Our contractors still mow steep road and dyke banks with hand-held machines, and operators slip.
We need a radio-controlled tracked slope mower that one person can run from safe ground.

1. Mow across banks of up to 45 degrees, and climb 20-degree ramps nose first, without tipping. Stay put when stopped on a bank.
2. Cut at least 700 mm wide, at a height set by radio from 40 to 130 mm.
3. Travel at 3.5 km/h or more, and work two hours before anything is refilled or recharged.
4. Fit a trailer space 1,500 mm long, 1,450 mm wide and 900 mm high at any setting, and weigh no more than 350 kg.
5. Carry our existing rear trimmer: 36 kg (360 N), centre of mass within 100 mm behind its pins. It needs two mounts 560 mm apart, with 22 mm cross holes 273 mm above the ground, a 7 mm hole 26 mm below each, and an upright 15 by 72 mm opening in a rear face 31 mm behind the cross hole.
6. Keep blade tips at or below the 96.5 m/s of the mower safety standards. Keep feet and thrown stones on the right side of the guards.
7. A stop button on the machine must halt blades and travel without relying on software. So must loss of the radio signal.
8. A dead machine must be winched up a 45-degree bank from its front.
9. Blades, drive parts that wear and track tension must be reachable with hand tools in a yard.
10. It works in wet grass, dust and rain.
11. We expect 200 a year. The maker is a sheet, tube and welding shop with lathes. It can take on no more than two moulding or forming tools, and its press brake cannot close deep, narrow channels.

## Design

## What a 45-degree bank asks for

I carry 280 kg as the mass estimate, but the pieces add up to nearer 300 kg, so I size with 300 kg, or 2.94 kN. On a 45-degree bank 2.08 kN of that pulls downhill. With the trimmer on a 20-degree ramp the pull is 3.30 kN × sin 20 = 1.13 kN, plus about 0.31 kN of rolling drag.

Stability sets the layout. The tracks stand 1,070 mm apart between centres and bear on the ground for 780 mm. I estimate the centre of mass at 306 mm up and 115 mm behind the middle rollers.

## Fuel for the blade, wires for the tracks

An all-battery machine needs about 7 kW for two hours. That is 14 kWh, or some 93 kg of cells at 150 Wh/kg. It would outweigh the engine, alternator and fuel it replaces and then stand waiting for a charger. Hydraulic track drive would work, but brings pumps, hoses and oil over grass.

I choose a 7.6 kW vertical-shaft petrol engine that turns the blades by belt and drives a 48 V alternator. Two electric gear motors turn the tracks, and the difference in their speeds steers. Four 12 Ah batteries cover the peaks.

## Pull and holding at the sprockets

Each motor gives 4.6 N m at 2,900 rpm. Through a 40:1 gearbox at 90% that is 165 N m at the sprocket, with 330 N m at peak. The track cords run at a radius of 153 mm, so the two tracks pull 2.16 kN continuously. The ramp with the trimmer needs 1.44 kN. Speed is 72.5 rpm × 0.96 m, or 4.2 km/h.

At 1.44 kN and 1.16 m/s the tracks take 1.7 kW. The regulator passes 48 V × 50 A = 2.4 kW, which leaves room for losses. Reversing straight up 45 degrees needs about 2.3 kN, just over the continuous rating, so that is short work with battery help.

The brakes close when power is lost. Each could hold 12 × 40 = 480 N m at its sprocket, though the gearbox is rated for 350, and a 45-degree bank asks for 159 N m.

## A deck that carries its own engine

With the engine on the chassis, every change of cutting height would change the belt's length. I put engine, alternator and spindle on the deck. The lift then moves about 100 kg, and leads and fuel hose must hang in loops.

Two front links and two rear arms, each 309 mm between pins in side view, keep the deck level from 30 to 150 mm of cut. A cross shaft ties the rear arms, because the single actuator stands on the right. Its 133 mm of travel lifts the deck 120 mm, so it pulls with at most about 0.95 kN of its 2.5 kN. The balance spring helps only a little: 13 N/mm × 30 mm on an 87 mm lever takes about 0.13 kN off the arms at middle height, before any initial tension.

## Blades that give way

A rigid bar would pass every stone's blow to the spindle and belt. Two blades therefore swing on pins at 250 mm radius. The 125 and 208 mm pulleys turn the spindle at 2,163 rpm, and tips at 395 mm run at 89.5 m/s. Each blade pulls 0.4 kg × 0.315 m × (226 rad/s)² = 6.5 kN on its pin, which sits in a reamed hole.

I allow 2.2 kN of unbalance for a folded blade, but one folded right back at full speed gives 0.4 kg × 0.13 m × (226 rad/s)² = 2.7 kN, so spindle, housing and deck must be worked out again for that load, then tested. With the blades 67 mm below the lower bearing and 58 mm between bearings, the lower 6206 then sees 2.7 × 125 / 58 = 5.8 kN. A channel under the deck spreads this.

Steel skirts stand 7 mm outside the tips. A flapped rubber curtain hangs 86 mm ahead of them, backed by a tube. Grass leaves at the rear under a rubber flap.

## Keeping the track on

A rigid idler would overload the track when a stone goes round. Each idler pair sits on a tube that slides in the track beam. A captive die spring lets it yield only above 239 N/mm × 18 mm = 4.3 kN, twice the peak track pull, and a shoulder stops it after 20 mm at 9.1 kN. A separate M16 adjuster sets the sag, so the sag never alters the preload.

## Reaching into the track loop

The frame is a welded cage, mostly of 35 and 22 mm S355 tube, which bends and notches without tools of its own. Boxed sheet would need more weld and hide the engine. An 8 mm folded support on each side drops inside the track's edge, passes under its upper run and bolts to the beam. The horns of the upper run clear it by 18 mm at its front end.

## How 200 a year are made

The two shaping tools go where sheet metal serves badly: a rotationally moulded HDPE fuel tank and a vacuum-formed ASA dome over the blade pulley. The eight track wheels are turned from cast PA6. A mould for them would break the tool limit. Tolerance rings keep their bearings tight when the polyamide is warm and wet.

Plates are laser-cut and folded. Most deep clevises get one folded leg and one welded cheek, because the brake cannot close them. Each tube size keeps one bend radius. Bores that must line up are reamed after welding and masked from the powder. Rubber sheets are cut on steel-rule dies.

Engine, clutch, alternator, gear motors, actuator, tracks, bearings and the electrical units other than the control board are bought.

## Stop circuit and leads

The batteries stand on a floor under the rear hood, with drivers and relays on a bridge above them. The stop button breaks the feed to all relay coils and their loads, and earths the magneto. Contactor, clutch and actuator drop out with no processor in that path, and the track brakes close as the drivers lose power. On a bank, though, rolling motors could feed the drivers and hold the brakes open. A contact in the brake coils' own leads must prevent that; it isn't in the model yet. A lost signal cuts the same feed to the coils. The receiver's fail-safe alone would leave that to the control board's software, so a decoder of plain logic in the receiver holds in a stop relay only while the handset's signal arrives. Its contact is in series with the stop button; when it opens, all six relays drop, and one of them earths the magneto at rest. Motor leads pass down through the floor, and deck leads come from the bulkhead and from the starter battery's box.

## Building and servicing

The cage is welded and coated first, then fitted with lift arms and electrics. Track units and deck are built on the bench. Tank, starter battery and track units go onto the cage, which is then lowered over the deck and pinned to it.

The engine plinth slides 20 mm each way on a jack screw to tension the blade belt. A hatch under the crankshaft opens onto clutch and belts. The batteries draw out to the rear.

## Check against the brief

1. Slopes: sideways it tips at atan(535/328) = 58 degrees with the deck at its highest; met on the estimated centre of mass. Nose up it tips at about 41 degrees, or 33 to 34 with the trimmer. The tilt cut-out refuses moves past 30 and 25 degrees, so the 20-degree ramp is met. Steeper banks must be climbed in reverse, which is my trade-off for the rear weight. If the tail slips round on 45 degrees it still goes over backwards: missed. The tracks must reach further back; how far, with the trimmer on, has to be worked out. Grip on wet grass and engine oiling at 45 degrees are to be tested. The brakes are strong enough to hold it there, as long as the tracks grip. Holding takes friction of tan 45 = 1.0, and at 0.7 it slides from 35 degrees: missed. The tracks need steel spikes, and a line from above until a pull test proves them. The spikes must unbolt for steel ramps, where they may grip less than the tan 20 = 0.36 that the climb takes. The model that follows lacks the longer tracks, the spikes, the brake contact of point 7 and the lower tow eyes of point 8, and all four hold up its release.
2. Cut: 790 mm wide against 700, 30 to 150 mm high against 40 to 130; met.
3. Speed 4.2 km/h against 3.5; met. About 8.5 litres at 3.6 l/h full load gives 2.4 hours, or 2.1 with the tank downhill at 45 degrees, where 1.1 litres lie beyond the pick-up; to be tested, and the pick-up moved outward if it falls short.
4. Size: 1,347 mm long with the deck at its highest, 1,280 wide, 803 high, against 1,500, 1,450 and 900; met. Mass 280 to 300 kg against 350; met on estimate.
5. Trimmer: the mounts match and share 360 N. Each leg takes 180 N × 126 mm = 23 N m, or 10 MPa against 355, which leaves room for jolts; met.
6. Tip speed 89.5 m/s at 3,600 rpm, against 96.5; met only if the governor is set and sealed to keep the unloaded engine below 3,880 rpm. Thrown stones and foot access are to be tested.
7. Stop: for the blades the button is met by the circuit, with their stopping time to be tested. For travel it stays open, and holds up release, until the brake leads have their contact. Loss of signal stands the same on both counts, since the receiver's stop relay drops without a processor and is in series with the stop button. How soon it drops is to be tested.
8. Winching: with locked tracks at 0.7 friction the pull is 3.5 kN. Each tow cheek puts 1.77 kN × 225 mm on the nose tube, or 246 MPa against 355, so the tube holds. But the tow eyes stand 626 mm up, and once track friction passes about 0.3 the pull lifts the tail: missed with the brakes locked. The eyes must come down to about 350 mm, on a mount still to be worked out: spikes that grip at 1.0 raise the pull to 4.16 kN, and the tail then stays down below 2.08 × (505 + 306) / 4.16 = 405 mm. To hold at 45 degrees with a margin they must grip harder; 350 mm serves up to (505 + 306) / 350 − 1 = 1.3, and the pull test must show that they stay below it.
9. Service with hand tools; met, though blade work needs the machine lifted or propped first. Four stands, not yet modelled, must come with it and carry it under the ends of the tracks. Each must be rated for 350 kg, more than the 336 kg of the machine with its trimmer.
10. Rain and dust: to be tested. The hood has open slits, which need louvres if spray reaches the fuses.
11. Volume and tools: two shaping tools, of two allowed; met. Four lugs are still folded as a U 43 mm wide and 49 mm deep, which a straight punch cannot close: missed. They need a welded cheek too.

The weakest place is the plate that carries each gear motor. A stone that drives the idler to its stop would bend a 10 mm plate to about 377 MPa, slightly above yield, so it is 12 mm thick: 377 × (10 / 12)² = 262 MPa against 355. The beam beside it is cranked 53 mm, which leaves room for it. That needs a test before release.

design.py (build123d, millimetres) builds the pieces and their assembly, and ends with product, the parts list, where each made piece names the folder of its shop programs. Its other words: bodies: what moves as one, the first standing still; joins: how the copies of a body hold; joints: a tree, each at 0 in the pose drawn; stops: copies that meet at the end of a range; loops: pins that close a linkage; couples: gears, screws, belts and cables; rolls: how it runs on the floor; springs: their two ends; cables: drawn only; order: each copy with the way it comes from, and how far; show: about six seconds of the product at work; along: threaded on before the wire is fixed; carries: the load of its use; yearly: how many are made in a year; spec: the ratings, loads, sizes and flows of such a product; drives: what moves each axis; tools: tool points with their payload. Part 1 of 5:

FILE: design.py
"""Radio-controlled tracked slope mower with a petrol engine and electric tracks.

x runs to the rear, y to the machine's right, z up. The origin lies on the floor between the middle rollers.
"""

from math import asin, atan2, cos, degrees, hypot, pi, radians, sin, sqrt, tan

from build123d import *


LEFT, RIGHT = -1, 1
SIDES = (LEFT, RIGHT)
UP, DOWN, FORE, AFT = Vector(0, 0, 1), Vector(0, 0, -1), Vector(-1, 0, 0), Vector(1, 0, 0)
ACROSS = Vector(0, 1, 0)
CLEAR = {3: 3.4, 4: 4.5, 5: 5.5, 6: 6.6, 8: 9, 10: 11, 12: 13.5, 16: 17.5}  # clearance holes
PITCH = {3: 0.5, 4: 0.7, 5: 0.8, 6: 1, 8: 1.25, 10: 1.5, 12: 1.75, 16: 2}
SKIN, PANEL, DECK_T, BRACKET, PLATE, THICK, HEAVY = 1.5, 2, 3, 4, 6, 8, 10  # sheet thicknesses
WELD_GAP = 0.1

# Rubber track 180 x 60 x 40
TRACK_Y, TRACK_WIDTH, TRACK_LINKS = 535, 180, 40
CARCASS, TREAD, HORN, CORD = 14, 20, 24, 7
CORE_R, CORE_SUNK = 12, 2
TRACK_BED = CARCASS + TREAD

# Wheels and sprockets
IDLER_X, IDLER_R = -390, 105
ROLLER_X, ROLLER_R = 5, 80
SPROCKET_X, SPROCKET_R = 390, 146
IDLER_Z, ROLLER_Z, SPROCKET_Z = (TRACK_BED + r for r in (IDLER_R, ROLLER_R, SPROCKET_R))
SPROCKET_T, SPROCKET_TEETH, SPROCKET_TIP, SPROCKET_HOLE = 12, 16, 153, 10
WHEEL_WIDTH, WHEEL_GAP, WHEEL_RIM, WHEEL_HUB_D, WHEEL_DISH = 48, 60, 16, 84, 9
WHEEL_BEARING = (20, 47, 14)  # 6204
WHEEL_SHOULDER_D, AXLE_SEAT_D = 41, WHEEL_BEARING[0] - 0.02
WHEEL_SEAT_D, WHEEL_PRESS = 49.5, 0.09  # a tolerance ring in each seat keeps its grip when the polyamide is warm and wet
AXLE_D, AXLE_THREAD, AXLE_TAIL = 28, 16, 28
CAP_D, CAP_T, CAP_BOSS = 60, 4, 2

# Track beams: places along a beam count from the idler's axis
BEAM_SLOPE = degrees(atan2(SPROCKET_Z - IDLER_Z, SPROCKET_X - IDLER_X))
BEAM_D, BEAM_WALL, BEAM_BEND, BEAM_CRANK, BEAM_CRANK_ANGLE = 50, 3, 100, 53, 24
BEAM_FRONT, BEAM_KNEE, BEAM_REAR, COLLAR_R = 180, 485, 722, 31
BEAM_BORE, BEAM_BORE_DEPTH, GREASE_HOLE, NIPPLE_THREAD = 45, 180, 3, 6  # the bore is reamed after welding
SLIDER_D, SLIDER_BORE, SLIDER_FRONT, SLIDER_LENGTH = BEAM_BORE - 0.3, 37, 45, 270
RECOIL, TAKE_UP = 20, 20  # the adjuster moves the idler by the take-up each way
TENSION_AT, GUIDE_BAR_AT = (46, 37), (48, -28)  # inboard of the beam's axis and above it
SLIDER_LUG_AT, SPRING_LUG_AT, TENSION_LUG_T = 116, 307, 12
TENSION_ROD, TENSION_ROD_AT, GUIDE_BAR_D, GUIDE_BAR_LENGTH = 95, SLIDER_LUG_AT - 10, 25, 100
DIE_SPRING_D, DIE_SPRING_BORE, DIE_SPRING_FITTED = 50, 25, 134  # ISO 10243: 4.3 kN fitted, which is twice the track's peak pull, and 9.1 kN at the end of the recoil
GUIDE_FLANGE, GUIDE_TAIL_D, GUIDE_BOLT = 6, 18, 35
SUPPORT_X, SUPPORT_ALONG, SUPPORT_LENGTH, SUPPORT_TOP, UPPER_BOLT_Z = -50, 343, 270, 330, 309
SUPPORT_BOLTS, SUPPORT_BEND = (-115, -50, 50, 115), 1.5 * THICK
SUPPORT_SHELF, SUPPORT_BOTTOM, LOWER_BOLT_UP, BEAM_FIN_TOP = 74, 29, 41, 54  # above the beam's axis; the upper run may sag 20 before its horns touch

# Gear motors and hubs
GEARBOX_Y, GEARBOX_DEPTH, GEARBOX_PCD, GEARBOX_PILOT = 445, 75, 120, 70
MOTOR_PLATE_T = 12  # 10 would yield when a stone drives the idler to its stop; the beam's crank leaves room for it
MOTOR_OFFSET, MOTOR_ANGLE, MOTOR_D, MOTOR_LENGTH, MOTOR_PCD = 120, 45, 110, 150, 128
MOTOR_BOX, BRAKE_D, BRAKE_LENGTH, BRAKE_PCD, GEAR_RATIO = 68, 105, 45, 90, 40
SHAFT_D, SHAFT_PLAY, KEY_W, KEY_H, KEY_SUNK, KEY_LENGTH, DRIVE_KEY_LENGTH = 30, 0.03, 8, 7, 4, 28, 40  # DIN 6885
KEYSEAT_W = KEY_W - 0.03  # P9
HUB_D, HUB_LENGTH, HUB_FLANGE_D, HUB_FLANGE, HUB_PILOT_D, HUB_PILOT, HUB_PCD = 55, 40, 95, 12, 45, 6, 70
HUB_SEAT = TRACK_Y - SPROCKET_T / 2 - HUB_LENGTH - GEARBOX_Y
END_WASHER_D = 42

# Cage
CAGE_D, CAGE_WALL, CAGE_BEND = 35, 2, 70
FRAME_WALL = 3  # of the lower loop, cross tube and legs
HOOP_D, HOOP_BEND = 22, 45
TOP_Y, TOP_Z, TOP_KINK_X = 280, 692, -115
NOSE_X, NOSE_Y, NOSE_Z = -347, 245, 647
RAIL_Y, RAIL_Z, RAIL_FRONT, RAIL_KINK_X = 413, 372, -205, 400
TAIL_X, TAIL_Y, TAIL_LEAN = 640, 340, 20
TOP_REAR_X = TAIL_X - (TOP_Z - RAIL_Z) * tan(radians(TAIL_LEAN))
HOOP_XS, HOOP_Y, HOOP_TOP, HOOP_KNEE = (-91, 350), 462, 683, 440
HANDLE_X, HANDLE_Y, HANDLE_Z = 245, 215, 792
POST_X, POST_SIZE = 355, 25
LEG_LENGTH, LEG_LEAN, LEG_BOLT = 200, 10, 125
LEG_SLEEVE_D = 14
LASHING_D, LASHING_X, LASHING_Z, LASHING_BEND = 10, 560, 306, 15
LIFTING_XS, LIFTING_D, LIFTING_LENGTH, LIFTING_LEAN = {LEFT: -94, RIGHT: HANDLE_X}, 32, 30, 28
TOW_HOLE, TOW_Y = (-50, -21), 20
HITCH_X, HITCH_TOP, HITCH_BOTTOM, HITCH_WEB = 697, 328, 218, 31
TAB_W, TAB_END, TAB_HOLE, TRAY_TAB_HOLE, TRAY_TAB_OFF = 30, 12, 33, 19, 14.5
FIN_BOTTOM = 292

# Deck lift: a parallelogram of two front links and two rear arms
FRONT_PIVOT, REAR_PIVOT = (-215, 444), (392, 420)
LINK_RUN, LINK_DROP = 254, 176
LINK_LENGTH = hypot(LINK_RUN, LINK_DROP)
EAR_PIN = (FRONT_PIVOT[0] - LINK_RUN, FRONT_PIVOT[1] - LINK_DROP)
ARM_PIN = (REAR_PIVOT[0] - LINK_RUN, REAR_PIVOT[1] - LINK_DROP)
EAR_Y, ARM_Y = 368, 244
CUT_LOW, CUT_NOW, CUT_HIGH = 30, 85, 150
PIN_D, PIN_PLAY, PIN_HOLE, PIN_HEAD_D, PIN_HEAD, PIN_THREAD, PIN_TAIL = 16, 0.08, 16.3, 24, 4, 10, 18
BUSH_D, BUSH_LENGTH, BUSH_FLANGE_D, BUSH_FLANGE, BUSH_PRESS = 20, 14, 24, 2, 0.05
BOSS_D, BOSS_LENGTH = 32, 30
EYE_WIDTH = BOSS_LENGTH + 2 * BUSH_FLANGE
CLEVIS_GAP = CAGE_D + 2 * WELD_GAP  # leaves an eye 1.2 of side play, for the scatter of welding
CLEVIS_WIDTH = CLEVIS_GAP + 2 * BRACKET
LUG_LENGTH = 60
PIVOT_LUG_Y, PIVOT_LUG_R = TOP_Y - POST_SIZE / 2 - WELD_GAP - PLATE, 30
CROSS_SHAFT_LENGTH, CROSS_SHAFT_BORE = 2 * (PIVOT_LUG_Y - BUSH_FLANGE - 0.5), 19
FLAG_REACH, FLAG_SCREW, REAR_FLAG_TURN = 20, 4, -45
ACTUATOR_Y, ACTUATOR_TOP, ACTUATOR_FOOT_X = 258, (-12, 639), 55
SPRING_X, SPRING_STUDS, SPRING_D, SPRING_WIRE, SPRING_COILS = 305, (440, 658), 42, 6, 22
SPRING_BOTTOM, SPRING_TOP = (z + s * (10 + SPRING_WIRE) / 2 for z, s in zip(SPRING_STUDS, SIDES))
BUTTON_AT, BUTTON_Z = (283, -243), 704

# Deck
DECK_Z, DECK_Y, DECK_FRONT, DECK_REAR, SKIRT_BOTTOM = 215, 402, -585, 243, 75
CREASE_X, NOSE_RISE, NOSE_BOW, SKIRT_TOE_IN = -470, 10, 18, 8
FACET_FRONT, FACET_REAR, FACET_FALL = (-432, 376), (DECK_REAR, 262), 22
DECK_TAIL_ROOT, DECK_TAIL = (DECK_REAR, 255), (305, 195)  # the deck reaches back round the blades
DISCHARGE_Y, DISCHARGE_SILL, DISCHARGE_TOP, FLAP_LAP, FLAP_SCREW_Z = 170, 115, 185, 15, 197
CHANNEL_W, CHANNEL_Y, CHANNEL_DEPTH, CHANNEL_END = 164, 300, 50, 22
SKID_TOE, SKID_Z, SKID_REAR = (-572, 112), 84, 200
BUMPER_D = 12
CURTAIN_X, CURTAIN_TOP, CURTAIN_BOTTOM, CURTAIN_T, CURTAIN_FLAPS = -581, 222, 80, 5, 7
CURTAIN_SCREW_Z, CURTAIN_BOLT_X, CURTAIN_RAIL_H = 210, -560, 24
TOE_BAR_AT = (CURTAIN_X + HOOP_D / 2 + 0.5, 178)
DOME_X, DOME_R, DOME_REAR, DOME_WALL, PILLAR_D, PILLAR_H = -240, 228, -62, 2.8, 16, 21
DOME_GAP = 0.5
DOME_SEAT = PILLAR_H + DOME_WALL - DOME_GAP
DOME_PROFILE = [(DOME_R, 0), (223, 30, 10), (203, 33, 6), (195, 54, 20), (85, 128, 120), (0, 128)]
DOME_SCREW_R, DOME_SCREW_ANGLE, DOME_SCREW_X = 198, 48, -135

# Blade drive
SPINDLE_X, CRANK_X = -100, 100  # the blades pass 86 behind the curtain, beyond the reach of its flaps
BLADE_TIP_R, BLADE_PIVOT_R, BLADE_W, BLADE_T, BLADE_PLAY, BLADE_PIN_D = 395, 250, 60, 5, 0.5, 24
BLADE_PIN_THREAD = 16
BLADE_BEVEL, BLADE_EDGE, BLADE_WING, BLADE_RAKE, BLADE_SWING = 25, 100, 25, 8, [-166.9, 120.6]  # its wing meets the carrier
CARRIER_Z = CUT_NOW + BLADE_T + BLADE_PLAY
SPINDLE_BEARING, SPINDLE_COLLAR_D, SPINDLE_COLLAR, SPACER_T = (30, 62, 16), 38, 42, 6  # 6206
SPINDLE_SEAT_D = SPINDLE_BEARING[0] + 0.01  # ground to k5
HOUSING_D, HOUSING_FLANGE_D, HOUSING_FLANGE, HOUSING_PCD, HOUSING_LIP = 82, 140, 16, 116, 2
HOUSING_PRESS, HOUSING_PLAY, HOUSING_FLOAT = 0.02, 0.02, 0.3  # the upper bearing is pressed in; the lower one slides, clear of its shoulder
LOWER_BEARING_Z = CARRIER_Z + HEAVY + HUB_LENGTH + SPACER_T
UPPER_BEARING_Z = LOWER_BEARING_Z + SPINDLE_BEARING[2] + SPINDLE_COLLAR
PULLEY_Z = UPPER_BEARING_Z + SPINDLE_BEARING[2] + SPACER_T
PULLEY_HUB, PULLEY_RIM = 36, 20
BLADE_BELT_Z = PULLEY_Z + PULLEY_HUB / 2
SPINDLE_PD, CLUTCH_PD, CRANK_PD, ALTERNATOR_PD = 208, 125, 100, 75  # SPA pitch diameters
GROOVE_W, GROOVE_ABOVE, GROOVE_BELOW, GROOVE_ANGLE, BELT_H = 11, 2.75, 11, 38, 10  # SPA
CRANK_D, CRANK_KEY, CRANK_SHOULDER, CLUTCH_H, CLUTCH_PEG_Y = 25.4, 6.35, 14, 72, 134
PLINTH_Z, PLINTH_FRONT, PLINTH_REAR, PLINTH_LEFT, PLINTH_RIGHT, PLINTH_FOOT = 340, -52, 202, -180, 160, 72
PLINTH_WING, PLINTH_KNEE, PLINTH_BOLT_OUT, PLINTH_BOLT_Y = (58, -285), (94, PLINTH_LEFT), 40, 138
BELT_TRAVEL, JACK_Z, JACK_LUG_X, JACK_LENGTH = 20, 237, 240, 90  # engine and alternator slide each way, to fit a belt and to take it up
PULLEY_HOOD_Y, PULLEY_HOOD_TOP, PULLEY_HOOD_LENGTH = 114, 292, 70
COVER_BOTTOM, COVER_LAP, COVER_SCREW_ZS, CLUTCH_LEAD_X = 224, 24, (250, 315), 151
HATCH_HOLE, HATCH_PCD, HATCH_D = 160, 192, 220
ENGINE_PCD, ENGINE_PILOT = 200, 76
ALTERNATOR_AT, ALTERNATOR_D, ALTERNATOR_H, ALTERNATOR_PCD = (12, -197), 130, 120, 104
ALTERNATOR_SHAFT, ALTERNATOR_SHOULDER_D, ALTERNATOR_THREAD = 17, 22, 12
SHIELD_X, SHIELD_Y, SHIELD_BOTTOM, SHIELD_KNEE, SHIELD_WING = -243, 135, 358, 542, 108
SHIELD_SCREWS = ((15, 520), (15, 410), (-67, 386))

# Trays, tank and side box
TRAY_TAB_Y, HANGER_TAB_Y = (y + TRAY_TAB_OFF for y in (RAIL_Y, TOP_Y))
TRAY_TAB_UP = sqrt((CAGE_D / 2) ** 2 - TRAY_TAB_OFF**2) + WELD_GAP
TRAY_Z, TRAY_OUT, TRAY_IN, TRAY_TOP, TRAY_LIP = 421, TRAY_TAB_Y + PLATE + PANEL, HANGER_TAB_Y + PLATE, 672, 390
TRAY_BOLT_XS, TRAY_HANGER_XS, TRAY_TAB_Z, HANGER_TAB_Z = (-16, 90, 196), (-55, 210), RAIL_Z + TRAY_TAB_UP, TOP_Z - TRAY_TAB_UP
TANK_FRONT, TANK_REAR, TANK_OUT, TANK_IN, TANK_TOP, TANK_R, TANK_WALL = -90, 290, 425, 315, 668, 20, 4
TANK_Y, TANK_W = (TANK_OUT + TANK_IN) / 2, TANK_OUT - TANK_IN
FILLER_AT, FILLER_D, FILLER_H, FILLER_HOLE, PICKUP_AT, PICKUP_D = (96, -380), 42, 18, 32, (68, -350), 12
STRAP_XS, STRAP_W, STRAP_SUNK, STRAP_END, STRAP_ROD = (10, 170), 30, 6, 432, 36
GUARD_BOTTOM, GUARD_TOP, GUARD_STUD_ZS = 462, 628, (502, 607)
CANISTER_AT, CANISTER_TOP, CANISTER_LENGTH = (-184, -347), 692, 290
CANISTER_SCREWS = ((-136, 590), (-136, 470))
BOX_FRONT, BOX_REAR, BOX_OUT, BOX_TOP, BOX_FLANGE, BOX_SCREW_ZS = -52, 212, 405, 628, 26, (455, 595)
STARTER_BATTERY, STARTER_TERMINAL, CLAMP_Z = (181, 77, 167), (76, 22), 520  # 12 V 18 Ah
STARTER_BATTERY_AT = ((BOX_FRONT + BOX_REAR) / 2, TRAY_IN + PANEL + STARTER_BATTERY[1] / 2, TRAY_Z)
SOLENOID_AT, BOX_LEAD_AT = (176, 596), (110, 607)

# Rear compartment
FLOOR_Z = RAIL_Z + CAGE_D / 2
FLOOR_FRONT, FLOOR_REAR, FLOOR_TAB_Y = 369, 611, 150
BULKHEAD_X, BULKHEAD_Y, BULKHEAD_STEP_X, BULKHEAD_STEP_Z = 345, 258, 425, 485
BULKHEAD_SCREW_YS, BULKHEAD_SCREW_X = (-150, 150), 409
PANEL_Y, PANEL_FLANGE, PANEL_SCREW_Y, PANEL_SCREW_ZS, PANEL_SCREW_XS = 264, 24, 250, (530, 640), (470, 580)
ANGLE_SCREW, ANGLE_W = (438, 419), 20
SLIT_W, SLIT_PITCH, SLITS, SLIT_BOTTOM = 2.5, 21, 4, 550
HOOD_FRONT, HOOD_Y, HOOD_BOTTOM, HOOD_SCREW_Y, LATCH_Y = 338, 271, 18, 120, 135
HOOD_Z = TOP_Z + CAGE_D / 2
AERIAL_AT = (453, 183)
GROMMETS = {"alternator": (-200, 600), "engine": (172, 620), "side box": (214, 590)}
GROMMET_HOLE, CLINCH_HOLE = 26, 8.7
STOP_AT, ISOLATOR_AT = (415, 645), (480, 505)
FAN_Z, FAN_BODY, FAN_DEPTH, FAN_GRILLE, FAN_GRILLE_T, FAN_PITCH = 580, 92, 45, 112, 8, 100
CHOPPER, CHOPPER_EAR, CHOPPER_GAP = (260, 60, 42), 3, 5
BATTERY, FOAM_T = (151, 98, 95), 4  # 12 V 12 Ah; foam between the cases takes up their tolerance
BATTERY_X, BATTERY_PITCH = BULKHEAD_STEP_X + PANEL + FOAM_T + BATTERY[0] / 2, BATTERY[1] + FOAM_T
PACK_Y, WEBBING_X, WEBBING_W, WEBBING_T = 1.5 * BATTERY_PITCH + BATTERY[1] / 2, 530, 25, 1.5
BRIDGE_Y, BRIDGE_Z, BRIDGE_FOOT, BRIDGE_KNEE, BRIDGE_REAR, BRIDGE_BEND = PACK_Y + FOAM_T, 525, 32, 470, 552, 5
BRIDGE_WING, BRIDGE_LIP_Y, BRIDGE_LIP, BRIDGE_LIP_SCREWS = (442, 234), 175, 25, [(s * 130, 503) for s in SIDES]
BRIDGE_SCREWS = [(x, s * 227) for x in (490, 535) for s in SIDES]
MOTOR_LEAD_AT = (452, 222)
TERMINAL_X, TERMINAL_Y, POLE_THREAD, POLE_TAP = BATTERY_X + 62, 28, 5, 8  # the poles stand in the open, behind the bridge
FUSE_W, FUSE_NECK, FUSE_H, FUSE_STUD, BOOT_D, BOOT_H = 20, 4, 20, 6, 18, 12
BOARD_AT, BOARD_SIZE, BOARD_HOLES, BOARD_T, BOARD_LIFT = (409, -129), (112, 92), (102, 82), 1.6, 8
BOARD_BOX, BOARD_BOX_WALL, BOARD_BOX_HOLES, BOARD_LID_T, GLAND_THREAD, GLAND_H = (142, 102, 32), 2.5, (130, 90), 4, 12, 22
BOARD_PLUGS = {"relay box": (-48, 14), "receiver": (-48, -18), "reset": (-24, -38), "left driver": (22, -38), "right driver": (22, 38)}
# Bought electrical units on the battery bridge: length, width, height, turn, places
UNITS = {
    "Motor driver": (96, 84, 44, 90, [(508, -132), (508, 132)]),
    "Regulator": (96, 70, 40, 90, [(508, 0)]),
    "Contactor": (56, 50, 62, 0, [(410, 146)]),
    "Relay box": (84, 62, 48, 0, [(410, 84)]),
    "Receiver": (60, 48, 24, 0, [(398, 205)]),
    "Converter": (66, 60, 32, 90, [(428, 0)]),
}
UNIT_EAR = 6


# ---------------------------------------------------------------- modelling helpers


def polar(r, angle, centre=(0, 0)):
    return centre[0] + r * cos(radians(angle)), centre[1] + r * sin(radians(angle))


def bolt_circle(d, count=4, start=45, centre=(0, 0)):
    return [polar(d / 2, start + 360 * k / count, centre) for k in range(count)]


def rounded_edges(points, radii, closed=False):
    """Lines through the points, with an arc of the given radius at each corner."""
    points, stops = [Vector(p) for p in points], []
    for k, (p, r) in enumerate(zip(points, radii)):
        if not r or not closed and k in (0, len(points) - 1):
            stops.append((p, None, p))
            continue
        back, on = (points[k - 1] - p).normalized(), (points[(k + 1) % len(points)] - p).normalized()
        half = radians(back.get_angle(on)) / 2
        stops.append((p + back * (r / tan(half)), p + (back + on).normalized() * (r / sin(half) - r), p + on * (r / tan(half))))
    edges = []
    for k, (start, middle, end) in enumerate(stops):
        if middle is not None:
            edges.append(Edge.make_three_point_arc(start, middle, end))
        following = stops[(k + 1) % len(stops)][0]
        if (closed or k < len(stops) - 1) and (following - end).length > 1e-6:
            edges.append(Edge.make_line(end, following))
    return edges


def outline(points, radius=0):
    """A face through (x, y) or (x, y, corner radius) points."""
    if sum(a[0] * b[1] - b[0] * a[1] for a, b in zip(points, points[1:] + points[:1])) < 0:
        points = points[::-1]
    return Face(Wire(rounded_edges([p[:2] for p in points], [p[2] if len(p) > 2 else radius for p in points], True)))


def beside(line, distance, radius=0):
    """A line of (x, y) or (x, y, radius) points moved to its left; its corners keep their centres."""
    points, moved = [Vector(p[:2]) for p in line], []
    ways = [(b - a).normalized() for a, b in zip(points, points[1:])]
    for k, p in enumerate(points):
        before, after = ways[max(k - 1, 0)], ways[min(k, len(ways) - 1)]
        q = p + UP.cross(before + after) * (distance / (1 + before.dot(after)))
        r = line[k][2] if len(line[k]) > 2 else radius
        turn = before.cross(after).Z
        moved.append((q.X, q.Y, r - distance * (1 if turn > 0 else -1) if abs(turn) > 1e-9 else 0))
    return moved


def folded(middle, t, radius=None):
    """The section of a folded sheet of thickness t about its middle line; the inside radius is t unless given."""
    r = (radius or t) + t / 2
    return outline(beside(middle, t / 2, r) + beside(middle, -t / 2, r)[::-1])


def teardrop(a, ra, b, rb):
    """The face round two circles, as a belt lies round two pulleys."""
    way = degrees(atan2(b[1] - a[1], b[0] - a[0]))
    off = 90 - degrees(asin((ra - rb) / hypot(b[0] - a[0], b[1] - a[1])))
    small = [polar(rb, way + k * off, b) for k in (-1, 0, 1)]
    large = [polar(ra, way + angle, a) for angle in (off, 180, -off)]
    return Face(Wire([Edge.make_three_point_arc(*small), Edge.make_line(small[2], large[0]), Edge.make_three_point_arc(*large), Edge.make_line(large[2], small[0])]))


def hull(*circles):
    """The face round circles, each (centre, radius), which are listed anticlockwise."""
    pairs = list(zip(circles, circles[1:] + circles[:1]))
    outward = [degrees(atan2(b[1] - a[1], b[0] - a[0]) + asin((ra - rb) / hypot(b[0] - a[0], b[1] - a[1]))) - 90 for (a, ra), (b, rb) in pairs]
    edges = []
    for k, ((a, ra), (b, rb)) in enumerate(pairs):
        start, end = outward[k - 1], outward[k]
        edges += [Edge.make_three_point_arc(*[polar(ra, angle, a) for angle in (start, start + (end - start) % 360 / 2, end)]), Edge.make_line(polar(ra, end, a), polar(rb, end, b))]
    return Face(Wire(edges))


def holes(d, *points):
    """Holes in the open sketch."""
    with Locations(*points):
        Circle(d / 2, mode=Mode.SUBTRACT)


def slots(length, width, turn, *points):
    with Locations(*points):
        SlotOverall(length, width, rotation=turn, mode=Mode.SUBTRACT)


def post(d, start, way, length, mode=Mode.ADD):
    """A round boss on the open part."""
    add(Solid.make_cylinder(d / 2, length, Plane(start, z_dir=way)), mode=mode)


def drill(d, way, *points, reach=12):
    """Holes in the open part, reaching to both sides of each point."""
    add([Solid.make_cylinder(d / 2, 2 * reach, Plane(Vector(p) - Vector(way) * reach, z_dir=way)) for p in points], mode=Mode.SUBTRACT)


def block(xs, ys, zs, radius=0, mode=Mode.ADD):
    """A block on the open part, with rounded upright edges."""
    face = outline([(xs[0], ys[0]), (xs[1], ys[0]), (xs[1], ys[1]), (xs[0], ys[1])], radius)
    extrude(Pos(0, 0, zs[0]) * face, zs[1] - zs[0], dir=UP, mode=mode)


def turned(profile, mode=Mode.ADD):
    """Revolves (radius, z) points about z."""
    revolve(Plane.XZ * outline(profile), Axis.Z, mode=mode)


def ring(bore, d, z0, z1, edge=0.5):
    """The profile of a ring with broken edges."""
    a, b = bore / 2, d / 2
    return [(a + edge, z0), (b - edge, z0), (b, z0 + edge), (b, z1 - edge), (b - edge, z1), (a + edge, z1), (a, z1 - edge), (a, z0 + edge)]


def fold(sheet, a, b, angle, t, radius=None):
    """Bends the open part at its edge a to b, which has the metal on its right, and gives the plane of the flange:
    x along the edge from a, y outward. sheet is the plane of the underside; a positive angle folds up."""
    start, end = sheet.from_local_coords(a), sheet.from_local_coords(b)
    along, rise, r = (end - start).normalized(), sheet.z_dir * t, radius or t
    centre = start + sheet.z_dir * (t + r if angle > 0 else -r)
    axis = Axis(centre, along if angle > 0 else -along)
    add(Solid.revolve(Face(Wire.make_polygon([start, end, end + rise, start + rise])), abs(angle), axis))
    swing = Axis((0, 0, 0), axis.direction)
    return Plane(centre + (start - centre).rotate(swing, abs(angle)), x_dir=along, z_dir=sheet.z_dir.rotate(swing, abs(angle)))


def over(plane, x, y, lift=0):
    """The point of a sloping plane, lifted along its normal, that lies plumb over x, y."""
    o, n = plane.origin + plane.z_dir * lift, plane.z_dir
    return Vector(x, y, o.Z - (n.X * (x - o.X) + n.Y * (y - o.Y)) / n.Z)


def within(plane, point):
    p = plane.to_local_coords(Vector(point))
    return p.X, p.Y


def both_sides(half):
    """A path from its left half."""
    return [*half, *[(x, -y, z) for x, y, z in half[::-1]]]


def shortened(path, start, end):
    path = [Vector(p) for p in path]
    return [path[0] + (path[1] - path[0]).normalized() * start, *path[1:-1], path[-1] + (path[-2] - path[-1]).normalized() * end]


def tube(path, d, wall=0, radius=0):
    """Sweeps a tube, or a rod if it has no wall, along a path with bends of one radius."""
    line = Wire(rounded_edges(path, [radius] * len(path)))
    start = Plane(path[0], z_dir=Vector(path[1]) - Vector(path[0]))
    sweep(Face(Wire.make_circle(d / 2, start), [Wire.make_circle(d / 2 - wall, start)] if wall else []), line)


def notch(cuts):
    """Saddles a tube's ends on what they are welded to: (centre, axis, diameter) of each."""
    for centre, axis, d in cuts:
        drill(d + 2 * WELD_GAP, axis, centre, reach=CAGE_D)


def clevis(side_view, web_from, web_to, bores, legs=2):
    """A folded U about y = 0. side_view: its outline in x and z; the web's outer face runs from web_from to web_to,
    with the legs on its right; bores: (diameter, x, z) through the legs."""
    a, b = Vector(web_from[0], 0, web_from[1]), Vector(web_to[0], 0, web_to[1])
    along, half, far = (b - a).normalized(), (CLEVIS_GAP + BRACKET) / 2, 200
    end = [(half, -BRACKET / 2), (half, -far)] if legs == 2 else [(CLEVIS_GAP / 2 - WELD_GAP, -BRACKET / 2)]
    extrude(Plane(a, x_dir=ACROSS, z_dir=along) * folded([(-half, -far), (-half, -BRACKET / 2), *end], BRACKET), far, both=True)
    extrude(Plane.XZ * outline(side_view), CLEVIS_WIDTH, both=True, mode=Mode.INTERSECT)
    for d, x, z in bores:
        drill(d, ACROSS, (x, 0, z), reach=CLEVIS_WIDTH)


def clevis_cheek(side_view, web_from, web_to, bores):
    # The second leg of a clevis that is too deep for the brake is welded on
    with BuildPart() as cheek:
        with BuildSketch(Plane.XZ.offset(-CLEVIS_WIDTH / 2)):
            add(outline(side_view))
            for d, x, z in bores:
                holes(d, (x, z))
        extrude(amount=BRACKET)
    return cheek.part


def keyway(z, d=SHAFT_D, width=KEYSEAT_W, length=KEY_LENGTH, depth=KEY_SUNK):
    """A keyseat in a shaft along z, on its +x side."""
    with BuildSketch(Plane.YZ.offset(d / 2 - depth)) as seat:
        with Locations((0, z)):
            SlotOverall(length, width, rotation=90)
    extrude(seat.sketch, d, dir=AFT, mode=Mode.SUBTRACT)


def tapped(d, points, way, depth):
    """The threads of a row of holes, for the product's list."""
    return [{"male": False, "d": d, "pitch": PITCH[d], "from": tuple(Vector(p)), "to": tuple(Vector(p) + Vector(way) * depth)} for p in points]


# ---------------------------------------------------------------- cage: each tube lies in the machine's frame or about its own station

TOP_LOOP = shortened(both_sides([(TAIL_X, -TOP_Y, RAIL_Z), (TOP_REAR_X, -TOP_Y, TOP_Z), (TOP_KINK_X, -TOP_Y, TOP_Z), (NOSE_X, -NOSE_Y, NOSE_Z)]), 8, 8)
TOP_LOOP_NOTCHES = [((TAIL_X, s * TOP_Y, RAIL_Z), ACROSS, CAGE_D + 0.6) for s in SIDES]
LOWER_LOOP = both_sides([(RAIL_FRONT, -RAIL_Y, RAIL_Z), (RAIL_KINK_X, -RAIL_Y, RAIL_Z), (TAIL_X, -TAIL_Y, RAIL_Z)])
HOOP = shortened([(0, -TOP_Y, TOP_Z), (0, -HOOP_Y, HOOP_TOP), (0, -HOOP_Y, HOOP_KNEE), (0, -RAIL_Y, RAIL_Z)], 13, 13)
HOOP_NOTCHES = [((0, -TOP_Y, TOP_Z), AFT, CAGE_D), ((0, -RAIL_Y, RAIL_Z), AFT, CAGE_D)]
HANDLE = shortened(both_sides([(0, -TOP_Y, 0), (0, -HANDLE_Y, HANDLE_Z - TOP_Z)]), 13, 13)
HANDLE_NOTCHES = [((0, s * TOP_Y, 0), AFT, CAGE_D) for s in SIDES]
CROSS_TUBE = shortened([(0, -RAIL_Y, 0), (0, RAIL_Y, 0)], 8, 8)
CROSS_TUBE_NOTCHES = [((0, s * RAIL_Y, 0), AFT, CAGE_D) for s in SIDES]
POST = shortened([(0, 0, 0), (0, 0, TOP_Z - RAIL_Z)], 13, 13)
POST_NOTCHES = [((0, 0, 0), ACROSS, CAGE_D), ((0, 0, TOP_Z - RAIL_Z), AFT, CAGE_D)]
LEG = [(0, 0, -LEG_LENGTH), (0, 0, -8)]
LEG_NOTCHES = [((0, 0, 0), ACROSS, CAGE_D + 0.6)]
LEG_FRAME = Pos(TAIL_X, 0, RAIL_Z) * Rot(0, LEG_LEAN, 0)
TAIL_FRAME = Pos(TAIL_X, 0, RAIL_Z) * Rot(0, -TAIL_LEAN, 0)


def rail_y(x):
    """Half the lower loop's width at x."""
    return RAIL_Y - (RAIL_Y - TAIL_Y) * max(x - RAIL_KINK_X, 0) / (TAIL_X - RAIL_KINK_X)


def leg_x(z):
    return TAIL_X - (RAIL_Z - z) * tan(radians(LEG_LEAN))


def chord(d, off):
    """Half the chord of a tube at a distance from its axis."""
    return sqrt((d / 2) ** 2 - off**2)


LASHING_RUN = Vector(leg_x(LASHING_Z) - LASHING_X, TOP_Y - rail_y(LASHING_X))
LASHING = [(0, 0, RAIL_Z - CAGE_D / 2 - LASHING_Z - WELD_GAP), (0, 0, 0), (LASHING_RUN.length - CAGE_D / 2 - 0.8, 0, 0)]


def make_top_loop():
    with BuildPart() as loop:
        tube(TOP_LOOP, CAGE_D, CAGE_WALL, CAGE_BEND)
        notch(TOP_LOOP_NOTCHES)
    return loop.part


def make_lower_loop():
    with BuildPart() as loop:
        tube(LOWER_LOOP, CAGE_D, FRAME_WALL, CAGE_BEND)
    return loop.part


def make_hoop():
    with BuildPart() as hoop:
        tube(HOOP, HOOP_D, CAGE_WALL, HOOP_BEND)
        notch(HOOP_NOTCHES)
    return hoop.part


def make_handle():
    with BuildPart() as handle:
        tube(HANDLE, HOOP_D, CAGE_WALL, HOOP_BEND)
        notch(HANDLE_NOTCHES)
    return handle.part


def make_cross_tube():
    with BuildPart() as bar:
        tube(CROSS_TUBE, CAGE_D, FRAME_WALL)
        notch(CROSS_TUBE_NOTCHES)
    return bar.part


def make_post():
    with BuildPart() as upright:
        with BuildSketch(Plane.XY.offset(POST[0].Z)):
            RectangleRounded(POST_SIZE, POST_SIZE, 2 * CAGE_WALL)
            RectangleRounded(POST_SIZE - 2 * CAGE_WALL, POST_SIZE - 2 * CAGE_WALL, CAGE_WALL, mode=Mode.SUBTRACT)
        extrude(amount=POST[1].Z - POST[0].Z)
        notch(POST_NOTCHES)
    return upright.part


def make_leg():
    with BuildPart() as leg:
        tube(LEG, CAGE_D, FRAME_WALL)
        notch(LEG_NOTCHES)
        drill(LEG_SLEEVE_D + 2 * WELD_GAP, AFT, (0, 0, -LEG_BOLT), reach=CAGE_D)
    return leg.part


def make_leg_sleeve():
    # Takes the clamping force of the rear guard's bolt across the leg
    with BuildPart() as sleeve_tube:
        tube([(0, 0, -CAGE_D / 2), (0, 0, CAGE_D / 2)], LEG_SLEEVE_D, (LEG_SLEEVE_D - CLEAR[8]) / 2)
    return sleeve_tube.part


def make_lashing_rod():
    with BuildPart() as rod:
        tube(LASHING, LASHING_D, radius=LASHING_BEND)
    return rod.part


LIFTING_BOSS = ring(13, LIFTING_D, 0, LIFTING_LENGTH, 1)


def make_lifting_boss():
    with BuildPart() as boss:
        turned(LIFTING_BOSS)
    return boss.part


def link_clevis():
    """About the front link's upper pivot."""
    top, foot = 24, RAIL_Z - FRONT_PIVOT[1] - 14
    return ([(-22, top), (82, top), (82, top - 12), (102, -42, 10), (102, foot + 14), (92, foot), (16, foot, 6), (-22, -8, 30)],
            (-22, top), (82, top), [(PIN_HOLE, 0, 0), (18, 63, -3), (FLAG_SCREW, 0, -FLAG_REACH)])


def make_link_bracket():
    with BuildPart() as bracket:
        clevis(*link_clevis(), legs=1)
    return bracket.part


def make_link_cheek():
    return clevis_cheek(*link_clevis())


def hitch_clevis():
    """Takes a rear attachment; about its large cross hole."""
    half = (HITCH_TOP - HITCH_BOTTOM) / 2
    front = [leg_x(z) - (HITCH_X - HITCH_WEB) - 6 for z in (HITCH_TOP, HITCH_BOTTOM)]
    return [(HITCH_WEB, half), (HITCH_WEB, -half), (front[1], -half, 4), (front[0], half, 4)], (HITCH_WEB, half), (HITCH_WEB, -half), [(22, 0, 0), (7, 0, -26)]


def make_hitch_bracket():
    with BuildPart() as bracket:
        clevis(*hitch_clevis(), legs=1)
        with BuildSketch(Plane.YZ.offset(HITCH_WEB)):
            with Locations((2, 0)):
                SlotOverall(72, 15, rotation=90)
        extrude(amount=-BRACKET, mode=Mode.SUBTRACT)
    return bracket.part


def make_hitch_cheek():
    return clevis_cheek(*hitch_clevis())


def make_tow_cheek():
    """About the nose tube's axis."""
    with BuildPart() as cheek:
        with BuildSketch():
            add(outline([polar(CAGE_D / 2, 130), (-62, 6, 20), (-78, -36, 20), (-40, -48, 20), (26, -56, 3), polar(CAGE_D / 2, 304)]))
            holes(CAGE_D + 2 * WELD_GAP, (0, 0))
            holes(24, TOW_HOLE)
        extrude(amount=PLATE)
    return cheek.part


def make_rail_fin():
    """Carries a track support; about the middle of its row of bolts."""
    top, bottom, half = RAIL_Z - CAGE_D / 2 - UPPER_BOLT_Z, FIN_BOTTOM - UPPER_BOLT_Z, SUPPORT_LENGTH / 2
    with BuildPart() as fin:
        with BuildSketch():
            add(outline([(-half - 3, top), (-half - 3, bottom, 5), (half + 4, bottom, 5), (half + 24, top)]))
            holes(CLEAR[10], *[(x, 0) for x in SUPPORT_BOLTS])
        extrude(amount=THICK)
    return fin.part


def tab(hole):
    # Welded to a tube by its edge y = 0 and tapped M6
    with BuildPart() as plate:
        with BuildSketch():
            add(outline([(-TAB_W / 2, 0), (TAB_W / 2, 0), (TAB_W / 2, hole + TAB_END, 8), (-TAB_W / 2, hole + TAB_END, 8)]))
            holes(6, (0, hole))
        extrude(amount=PLATE)
    return plate.part


def make_tab():
    return tab(TAB_HOLE)


def make_hood_strip():
    # Backs the hood's lower edge and takes its two screws
    half = HOOD_SCREW_Y + TAB_W / 2
    with BuildPart() as strip:
        with BuildSketch():
            add(outline([(-half, 0), (half, 0), (half, TRAY_TAB_HOLE + TAB_END, 8), (-half, TRAY_TAB_HOLE + TAB_END, 8)]))
            holes(6, *[(s * HOOD_SCREW_Y, TRAY_TAB_HOLE) for s in SIDES])
        extrude(amount=PLATE)
    return strip.part


def make_tray_tab():
    return tab(TRAY_TAB_HOLE)


REAR_FLAG_SCREW = polar(FLAG_REACH, REAR_FLAG_TURN - 90)


def make_pivot_lug():
    """About the cross shaft's axis."""
    front, r = POST_X - 4 - REAR_PIVOT[0], PIVOT_LUG_R
    with BuildPart() as lug:
        with BuildSketch():
            add(outline([(front, 4 - r), (r, 4 - r, r - 8), (r, r, r - 2), (front, r)]))
            holes(PIN_HOLE, (0, 0))
            holes(FLAG_SCREW, REAR_FLAG_SCREW)
        extrude(amount=PLATE)
    return lug.part


def make_actuator_cheek():
    """About the top rail's axis; x is outboard."""
    inner = ACTUATOR_Y - CLEVIS_WIDTH / 2 - TOP_Y - 2
    with BuildPart() as cheek:
        with BuildSketch():
            add(outline([(inner, -62, 8), (2, -62, 8), (12, -12), (-16, 4), (inner, -26, 10)]))
            holes(CAGE_D + 2 * WELD_GAP, (0, 0))
        extrude(amount=PLATE)
    return cheek.part


def make_lug():
    """The clevis of a rear arm or of the actuator, about its pin."""
    foot, half = DECK_Z - ARM_PIN[1], LUG_LENGTH / 2
    with BuildPart() as lug:
        clevis([(half, foot), (-half, foot), (-half, foot + 18), (-16, 20, 14), (16, 20, 14), (half, foot + 18)], (half, foot), (-half, foot), [(PIN_HOLE, 0, 0)])
    return lug.part


def make_button_plate():
    """Carries the reset button and the spring's anchor; about the button."""
    edge = -TOP_Y + chord(CAGE_D, BUTTON_Z - TOP_Z) - BUTTON_AT[1] + WELD_GAP
    with BuildPart() as plate:
        with BuildSketch():
            add(outline([(-18, edge), (42, edge), (42, 18, 8), (-18, 18, 8)]))
            holes(12.5, (0, 0))
        extrude(amount=BRACKET)
    return plate.part


def make_spring_anchor():
    # About the stud of the spring's upper hook
    top = BUTTON_Z - SPRING_STUDS[1]
    with BuildPart() as anchor:
        with BuildSketch():
            add(outline([(-12, top), (-12, -12, 11), (12, -12, 11), (12, top)]))
            holes(CLEAR[10], (0, 0))
        extrude(amount=PLATE)
    return anchor.part


# ---------------------------------------------------------------- track units

BEAM_ELBOW = BEAM_KNEE + BEAM_CRANK / tan(radians(BEAM_CRANK_ANGLE))
BEAM = [(BEAM_FRONT, 0, 0), (BEAM_KNEE, 0, 0), (BEAM_ELBOW, BEAM_CRANK, 0), (BEAM_REAR, BEAM_CRANK, 0)]


def beam_z(x):
    return IDLER_Z + (x - IDLER_X) * tan(radians(BEAM_SLOPE))


def beam_face(x, off):
    """The height of a line that runs beside the beam's axis at this distance above it."""
    return beam_z(x) + off / cos(radians(BEAM_SLOPE))


def on_beam(along, up):
    """The x and z of a place along the beam and above its axis."""
    return polar(up, BEAM_SLOPE + 90, polar(along, BEAM_SLOPE, (IDLER_X, IDLER_Z)))


LOWER_BOLTS = [on_beam(SUPPORT_ALONG + along, LOWER_BOLT_UP) for along in SUPPORT_BOLTS]
GREASE_AT = (BEAM_FRONT + TENSION_LUG_T / 2, -BEAM_D / 2, 0)


def make_beam():
    """About the idler's axis; it cranks inboard to pass the sprocket."""
    with BuildPart() as beam:
        tube(BEAM, BEAM_D, BEAM_WALL, BEAM_BEND)
        post(BEAM_BORE, BEAM[0], AFT, BEAM_BORE_DEPTH, Mode.SUBTRACT)
        drill(GREASE_HOLE, ACROSS, GREASE_AT)
    return beam.part


def make_beam_fin():
    """About the middle of its row of bolts."""
    half, foot, top = SUPPORT_LENGTH / 2, BEAM_D / 2 - LOWER_BOLT_UP, BEAM_FIN_TOP - LOWER_BOLT_UP
    with BuildPart() as fin:
        with BuildSketch():
            add(outline([(-half, foot), (half, foot), (half, top, 5), (-half, top, 5)]))
            holes(CLEAR[10], *[(x, 0) for x in SUPPORT_BOLTS])
        extrude(amount=THICK)
    return fin.part


def make_roller_hanger():
    # About the roller's axis
    top = [beam_face(ROLLER_X + x, -BEAM_D / 2) - ROLLER_Z for x in (-55, 55)]
    with BuildPart() as hanger:
        with BuildSketch():
            add(outline([(-55, top[0]), (-55, top[0] - 8), (-20, -28, 20), (20, -28, 20), (55, top[1] - 8), (55, top[1])]))
            holes(AXLE_D + 2 * WELD_GAP, (0, 0))
        extrude(amount=HEAVY)
    return hanger.part


def make_motor_plate():
    # About the sprocket's axis
    with BuildPart() as plate:
        with BuildSketch():
            add(teardrop((0, 0), 80, polar(-115, BEAM_SLOPE), 34))
            holes(GEARBOX_PILOT + 0.5, (0, 0))
            holes(CLEAR[10], *bolt_circle(GEARBOX_PCD))
        extrude(amount=MOTOR_PLATE_T)
    return plate.part


# Collar and lugs lie about the beam's axis, with x inboard and y up.
NIPPLE_AT = (-COLLAR_R, 0, TENSION_LUG_T / 2)


def collar_blank():
    with BuildPart() as blank:
        with BuildSketch():
            add(teardrop((0, 0), COLLAR_R, GUIDE_BAR_AT, 23))
            holes(BEAM_D + 2 * WELD_GAP, (0, 0))
            slots(GUIDE_BAR_D + 3, GUIDE_BAR_D + 0.5, degrees(atan2(*GUIDE_BAR_AT[::-1])), GUIDE_BAR_AT)
        extrude(amount=TENSION_LUG_T)
    return blank.part


def make_beam_collar():
    """Stiffens the beam's mouth; the guide bar runs in its slot."""
    with BuildPart() as collar:
        add(collar_blank())
        drill(NIPPLE_THREAD, AFT, NIPPLE_AT)
    return collar.part


def make_spring_lug():
    # The track spring's seat, welded to beam and fin
    fin, r = THICK / 2 + WELD_GAP, DIE_SPRING_D / 2
    side, top = (c + r for c in TENSION_AT)
    with BuildPart() as lug:
        with BuildSketch():
            add(outline([(fin, -4), (side, 14, 20), (side, top, r - 8), (fin, top)]))
            holes(BEAM_D + 2 * WELD_GAP, (0, 0))
            holes(GUIDE_TAIL_D + 1.5, TENSION_AT)
        extrude(amount=TENSION_LUG_T)
    return lug.part


def make_lug_gusset():
    # Lies on the beam's fin and props the spring lug from behind
    reach = TENSION_AT[0] + 8
    with BuildPart() as gusset:
        with BuildSketch():
            add(outline([(0, 0), (reach, 0), (reach, 10, 4), (10, reach, 4), (0, reach)]))
        extrude(amount=PLATE)
    return gusset.part


GUIDE_AT, GUIDE_LENGTH = SPRING_LUG_AT - DIE_SPRING_FITTED - GUIDE_FLANGE, GUIDE_FLANGE + DIE_SPRING_FITTED + TENSION_LUG_T
GUIDE_SHOULDER, GUIDE_D = GUIDE_FLANGE + DIE_SPRING_FITTED - RECOIL, DIE_SPRING_BORE - 1
SPRING_GUIDE = [(0, 0), (DIE_SPRING_D / 2 - 1, 0), (DIE_SPRING_D / 2, 1), (DIE_SPRING_D / 2, GUIDE_FLANGE), (GUIDE_D / 2, GUIDE_FLANGE), (GUIDE_D / 2, GUIDE_SHOULDER),
                (GUIDE_TAIL_D / 2, GUIDE_SHOULDER), (GUIDE_TAIL_D / 2, GUIDE_LENGTH - 0.5), (GUIDE_TAIL_D / 2 - 0.5, GUIDE_LENGTH), (0, GUIDE_LENGTH)]
GUIDE_THREADS = tapped(16, [(0, 0, 0)], UP, TENSION_ROD_AT + TENSION_ROD + TAKE_UP + 1 - GUIDE_AT) + tapped(12, [(0, 0, GUIDE_LENGTH)], DOWN, GUIDE_BOLT + 1)


def make_spring_guide():
    # A bolt in its tail holds the spring at its preload, its shoulder ends the recoil, and the adjuster screws into its head
    with BuildPart() as guide:
        turned(SPRING_GUIDE)
        thread_holes(GUIDE_THREADS)
    return guide.part


def make_slider():
    # Slides in the beam and carries the idlers
    with BuildPart() as slider:
        tube([(0, 0, 0), (0, 0, SLIDER_LENGTH)], SLIDER_D, (SLIDER_D - SLIDER_BORE) / 2)
    return slider.part


def make_slider_lug():
    # Carries the guide bar, and takes the adjuster's push
    with BuildPart() as lug:
        with BuildSketch():
            add(hull(((0, 0), 32), (GUIDE_BAR_AT, 22), (TENSION_AT, 18)))
            holes(SLIDER_D + 2 * WELD_GAP, (0, 0))
            holes(GUIDE_BAR_D + 2 * WELD_GAP, GUIDE_BAR_AT)
            holes(CLEAR[16], TENSION_AT)
        extrude(amount=TENSION_LUG_T)
    return lug.part


def make_guide_bar():
    # Keeps the idlers upright
    with BuildPart() as bar:
        post(GUIDE_BAR_D, (0, 0, 0), UP, GUIDE_BAR_LENGTH)
    return bar.part

def make_idler_nose():
    # About the idler's axis; its tongue enters the slider
    tongue = chord(SLIDER_BORE, HEAVY / 2) - WELD_GAP
    half = [(-27, 27, 26), (SLIDER_FRONT, 27, 2), (SLIDER_FRONT, tongue), (SLIDER_FRONT + 30, tongue, 3)]
    with BuildPart() as nose:
        with BuildSketch():
            add(outline(half + [(p[0], -p[1], *p[2:]) for p in half[::-1]]))
            holes(AXLE_D + 2 * WELD_GAP, (0, 0))
        extrude(amount=HEAVY)
    return nose.part


def threaded_end(d, start, length, relief):
    """The profile of a threaded end that rises from a shoulder at start: relief, thread, chamfer."""
    root, end = d / 2 - 0.75 * PITCH[d], start + length
    return [(root, start), (root, start + relief), (d / 2, start + relief), (d / 2, end - PITCH[d]), (d / 2 - PITCH[d], end), (0, end)]


AXLE_SEAT_END = WHEEL_GAP / 2 + WHEEL_WIDTH - 1
AXLE_SEAT = [(AXLE_D / 2, WHEEL_GAP / 2 - 0.5), (AXLE_D / 2 - 0.5, WHEEL_GAP / 2), (AXLE_SEAT_D / 2, WHEEL_GAP / 2), (AXLE_SEAT_D / 2, AXLE_SEAT_END - 1), (WHEEL_BEARING[0] / 2 - 0.5, AXLE_SEAT_END)]
AXLE_INNER_END = AXLE_SEAT_END + CAP_BOSS + CAP_T
AXLE_SPIGOT = [(AXLE_THREAD / 2, AXLE_SEAT_END), (AXLE_THREAD / 2, AXLE_INNER_END - 0.5), (AXLE_THREAD / 2 - 0.5, AXLE_INNER_END), (0, AXLE_INNER_END)]
AXLE = [(r, -z) for r, z in (AXLE_SEAT + AXLE_SPIGOT)[::-1]] + AXLE_SEAT + threaded_end(AXLE_THREAD, AXLE_SEAT_END, AXLE_TAIL, 4)
AXLE_THREADS = tapped(10, [(0, 0, -AXLE_INNER_END)], UP, 22)


def make_axle():
    # z is outboard; the inner end is short and tapped, to clear the deck's skid
    with BuildPart() as axle:
        turned(AXLE)
        thread_holes(AXLE_THREADS)
    return axle.part


def seated_bore(d, shoulder_d, z0, z1, depth, wider=0, deeper=0):
    """The profile, from z1 down to z0, of a bore with a bearing seat at each end; the lower seat may be wider and deeper."""
    r, s, low = d / 2, shoulder_d / 2, (d + wider) / 2
    return [(r + 0.5, z1), (r, z1 - 1), (r, z1 - depth), (s, z1 - depth), (s, z0 + depth + deeper), (low, z0 + depth + deeper), (low, z0 + 1), (low + 0.5, z0)]


def wheel_profile(r):
    return [(r - 3, 0), (r, 3), (r, WHEEL_WIDTH - 3), (r - 3, WHEEL_WIDTH), *seated_bore(WHEEL_SEAT_D, WHEEL_SHOULDER_D, 0, WHEEL_WIDTH, WHEEL_BEARING[2])]


def wheel(r):
    inner, outer = WHEEL_HUB_D / 2, r - WHEEL_RIM
    with BuildPart() as disc:
        turned(wheel_profile(r))
        for face, floor in ((0, WHEEL_DISH), (WHEEL_WIDTH, WHEEL_WIDTH - WHEEL_DISH)):
            turned([(inner, face), (inner, floor, 4), (outer, floor, 4), (outer, face)], Mode.SUBTRACT)
    return disc.part


def make_idler():
    return wheel(IDLER_R)


def make_roller():
    return wheel(ROLLER_R)


WHEEL_SPACER = ring(WHEEL_BEARING[0] + 0.5, 27, 0, WHEEL_WIDTH - 2 * WHEEL_BEARING[2], 0.3)


def make_wheel_spacer():
    # Between the inner rings of a wheel
    with BuildPart() as spacer:
        turned(WHEEL_SPACER)
    return spacer.part


HUB_CAP = [(8.25, 0), (AXLE_D / 2, 0), (AXLE_D / 2, CAP_BOSS), (CAP_D / 2, CAP_BOSS), (CAP_D / 2, CAP_BOSS + CAP_T - 1), (CAP_D / 2 - 1, CAP_BOSS + CAP_T), (8.25, CAP_BOSS + CAP_T)]


def make_hub_cap():
    """Clamps the inner rings and keeps grass off the seals."""
    with BuildPart() as cap:
        turned(HUB_CAP)
    return cap.part


def make_right_support():
    """In the machine's frame; its shelf and lower flange slope with the beam."""
    upper, lower, shelf, half = RAIL_Y + THICK, TRACK_Y + THICK, SUPPORT_SHELF - THICK / 2, SUPPORT_LENGTH / 2
    front, rear, knee = SUPPORT_ALONG - half, SUPPORT_ALONG + half, SUPPORT_SHELF + SUPPORT_BEND + THICK
    section = Pos(IDLER_X, 0, IDLER_Z) * Rot(0, -BEAM_SLOPE, 0) * Plane.YZ.location
    with BuildPart() as support:
        extrude(section * folded([(upper, SUPPORT_TOP), (upper, shelf), (lower, shelf), (lower, 0)], THICK, SUPPORT_BEND), BEAM_REAR, both=True)
        with BuildSketch(Plane.XZ):
            add(outline([(*on_beam(front, SUPPORT_BOTTOM), 6), (*on_beam(rear, SUPPORT_BOTTOM), 6), on_beam(rear, knee),
                         (SUPPORT_X + half, SUPPORT_TOP, 6), (SUPPORT_X - half, SUPPORT_TOP, 6), on_beam(front, knee)]))
        extrude(amount=-2 * lower, mode=Mode.INTERSECT)
        drill(CLEAR[10], ACROSS, *[(SUPPORT_X + x, upper, UPPER_BOLT_Z) for x in SUPPORT_BOLTS], *[(x, lower, z) for x, z in LOWER_BOLTS])
    return support.part


def make_left_support():
    with BuildPart() as support:
        add(mirror(make_right_support(), Plane.XZ, mode=Mode.PRIVATE))
    return support.part


def make_sprocket():
    step, seat = 360 / SPROCKET_TEETH, SPROCKET_R - CORE_SUNK - CORE_R
    rim = []
    for k in range(SPROCKET_TEETH):
        rim += [(*polar(SPROCKET_TIP, k * step - 3.4), 4), (*polar(SPROCKET_TIP, k * step + 3.4), 4),
                (*polar(seat / cos(radians(3.8)), (k + 0.5) * step - 3.8), 11), (*polar(seat / cos(radians(3.8)), (k + 0.5) * step + 3.8), 11)]
    window = outline([(56, -23), (106, -47), (114, 0, 90), (106, 47), (56, 23)], 13)
    with BuildPart() as sprocket:
        with BuildSketch():
            add(outline(rim))
            with PolarLocations(0, 4):
                add(window, mode=Mode.SUBTRACT)
            holes(HUB_PILOT_D + 0.4, (0, 0))
            holes(CLEAR[10], *bolt_circle(HUB_PCD))
            holes(SPROCKET_HOLE, *bolt_circle(196))
        extrude(amount=SPROCKET_T)
    return sprocket.part


def plain_bore(d, z0, z1):
    return [(d / 2 + 0.5, z1), (d / 2, z1 - 0.5), (d / 2, z0 + 0.5), (d / 2 + 0.5, z0)]


HUB_END = HUB_LENGTH + HUB_PILOT
HUB = [(HUB_D / 2 - 1, 0), (HUB_D / 2, 1), (HUB_D / 2, HUB_LENGTH - HUB_FLANGE), (HUB_FLANGE_D / 2, HUB_LENGTH - HUB_FLANGE), (HUB_FLANGE_D / 2, HUB_LENGTH),
       (HUB_PILOT_D / 2, HUB_LENGTH), (HUB_PILOT_D / 2, HUB_END - 1), (HUB_PILOT_D / 2 - 1, HUB_END), *plain_bore(SHAFT_D, 0, HUB_END)]
KEYWAY_TO = SHAFT_D / 2 + 3.3


def make_hub():
    # Carries a sprocket or the blade carrier
    with BuildPart() as hub:
        turned(HUB)
        block((0, KEYWAY_TO), (-KEY_W / 2, KEY_W / 2), (0, HUB_END), mode=Mode.SUBTRACT)
        drill(10, UP, *[(*p, HUB_LENGTH) for p in bolt_circle(HUB_PCD)], reach=HUB_FLANGE)
    return hub.part


def make_end_washer():
    with BuildPart() as washer:
        with BuildSketch():
            Circle(END_WASHER_D / 2)
            holes(CLEAR[10], (0, 0))
        extrude(amount=BRACKET)
    return washer.part


def make_track():
    """Bought, with steel cords and forged cores; about the machine's x and z."""
    idler, sprocket = (IDLER_X, IDLER_Z), (SPROCKET_X, SPROCKET_Z)
    wrap, run = 180 + 2 * BEAM_SLOPE, SPROCKET_X - IDLER_X
    rear, front = radians(wrap) * (SPROCKET_R + CORD), radians(360 - wrap) * (IDLER_R + CORD)
    pitch = (rear + front + 2 * run) / TRACK_LINKS

    def station(s):
        """The plane on the running face at s along the cords, from under the sprocket; z points outward."""
        s %= pitch * TRACK_LINKS
        if s < rear + run:
            centre, r, angle, on = sprocket, SPROCKET_R, wrap * min(s / rear, 1) - 90, max(s - rear, 0)
        else:
            s -= rear + run
            centre, r, angle, on = idler, IDLER_R, wrap - 90 + (360 - wrap) * min(s / front, 1), max(s - front, 0)
        x, z = polar(on, angle + 90, polar(r, angle, centre))
        out = Vector(cos(radians(angle)), 0, sin(radians(angle)))
        return Plane((x, 0, z), x_dir=out.cross(ACROSS), z_dir=out).location

    def frustum(base, z0, top, z1):
        return Solid.make_loft([Wire.make_polygon([(*p, z) for p in points]) for points, z in ((base, z0), (top, z1))], ruled=True)

    def lug_plan(bar, spur, y0, y1, y2, y3):
        half = [(bar, y0), (bar, y1 - 6), (spur, y1), (spur, y2), (bar, y2 + 6), (bar, y3)]
        return half + [(-x, y) for x, y in half[::-1]]

    with BuildPart() as core:
        post(2 * CORE_R, (0, -14, -CORE_SUNK), ACROSS, 28)
        for s in SIDES:
            add(frustum([(-15, 9 * s), (15, 9 * s), (15, 28 * s), (-15, 28 * s)], 3, [(-8, 12 * s), (8, 12 * s), (8, 23 * s), (-8, 23 * s)], -HORN))
    lug = frustum(lug_plan(17, 25, 4, 26, 46, 88), CARCASS - 3, lug_plan(5, 13, 11, 31, 40, 70), TRACK_BED)
    pocket = Solid.make_box(34, 16, 14, Plane((-17, -8, -4)))
    with BuildPart() as track:
        with BuildSketch(Plane.XZ):
            add(teardrop(sprocket, SPROCKET_R + CARCASS, idler, IDLER_R + CARCASS))
            add(teardrop(sprocket, SPROCKET_R, idler, IDLER_R), mode=Mode.SUBTRACT)
        extrude(amount=TRACK_WIDTH / 2, both=True)
        add([station(k * pitch) * pocket for k in range(TRACK_LINKS)], mode=Mode.SUBTRACT)
        add([station((k + 0.5) * pitch) * core.part.solid() for k in range(TRACK_LINKS)]
            + [station((k + 0.5 + s / 4) * pitch) * Rot(0, 0, 90 - 90 * s) * lug for k in range(TRACK_LINKS) for s in SIDES], clean=False)
        split(bisect_by=Plane.XY.offset(0.01))
    return track.part
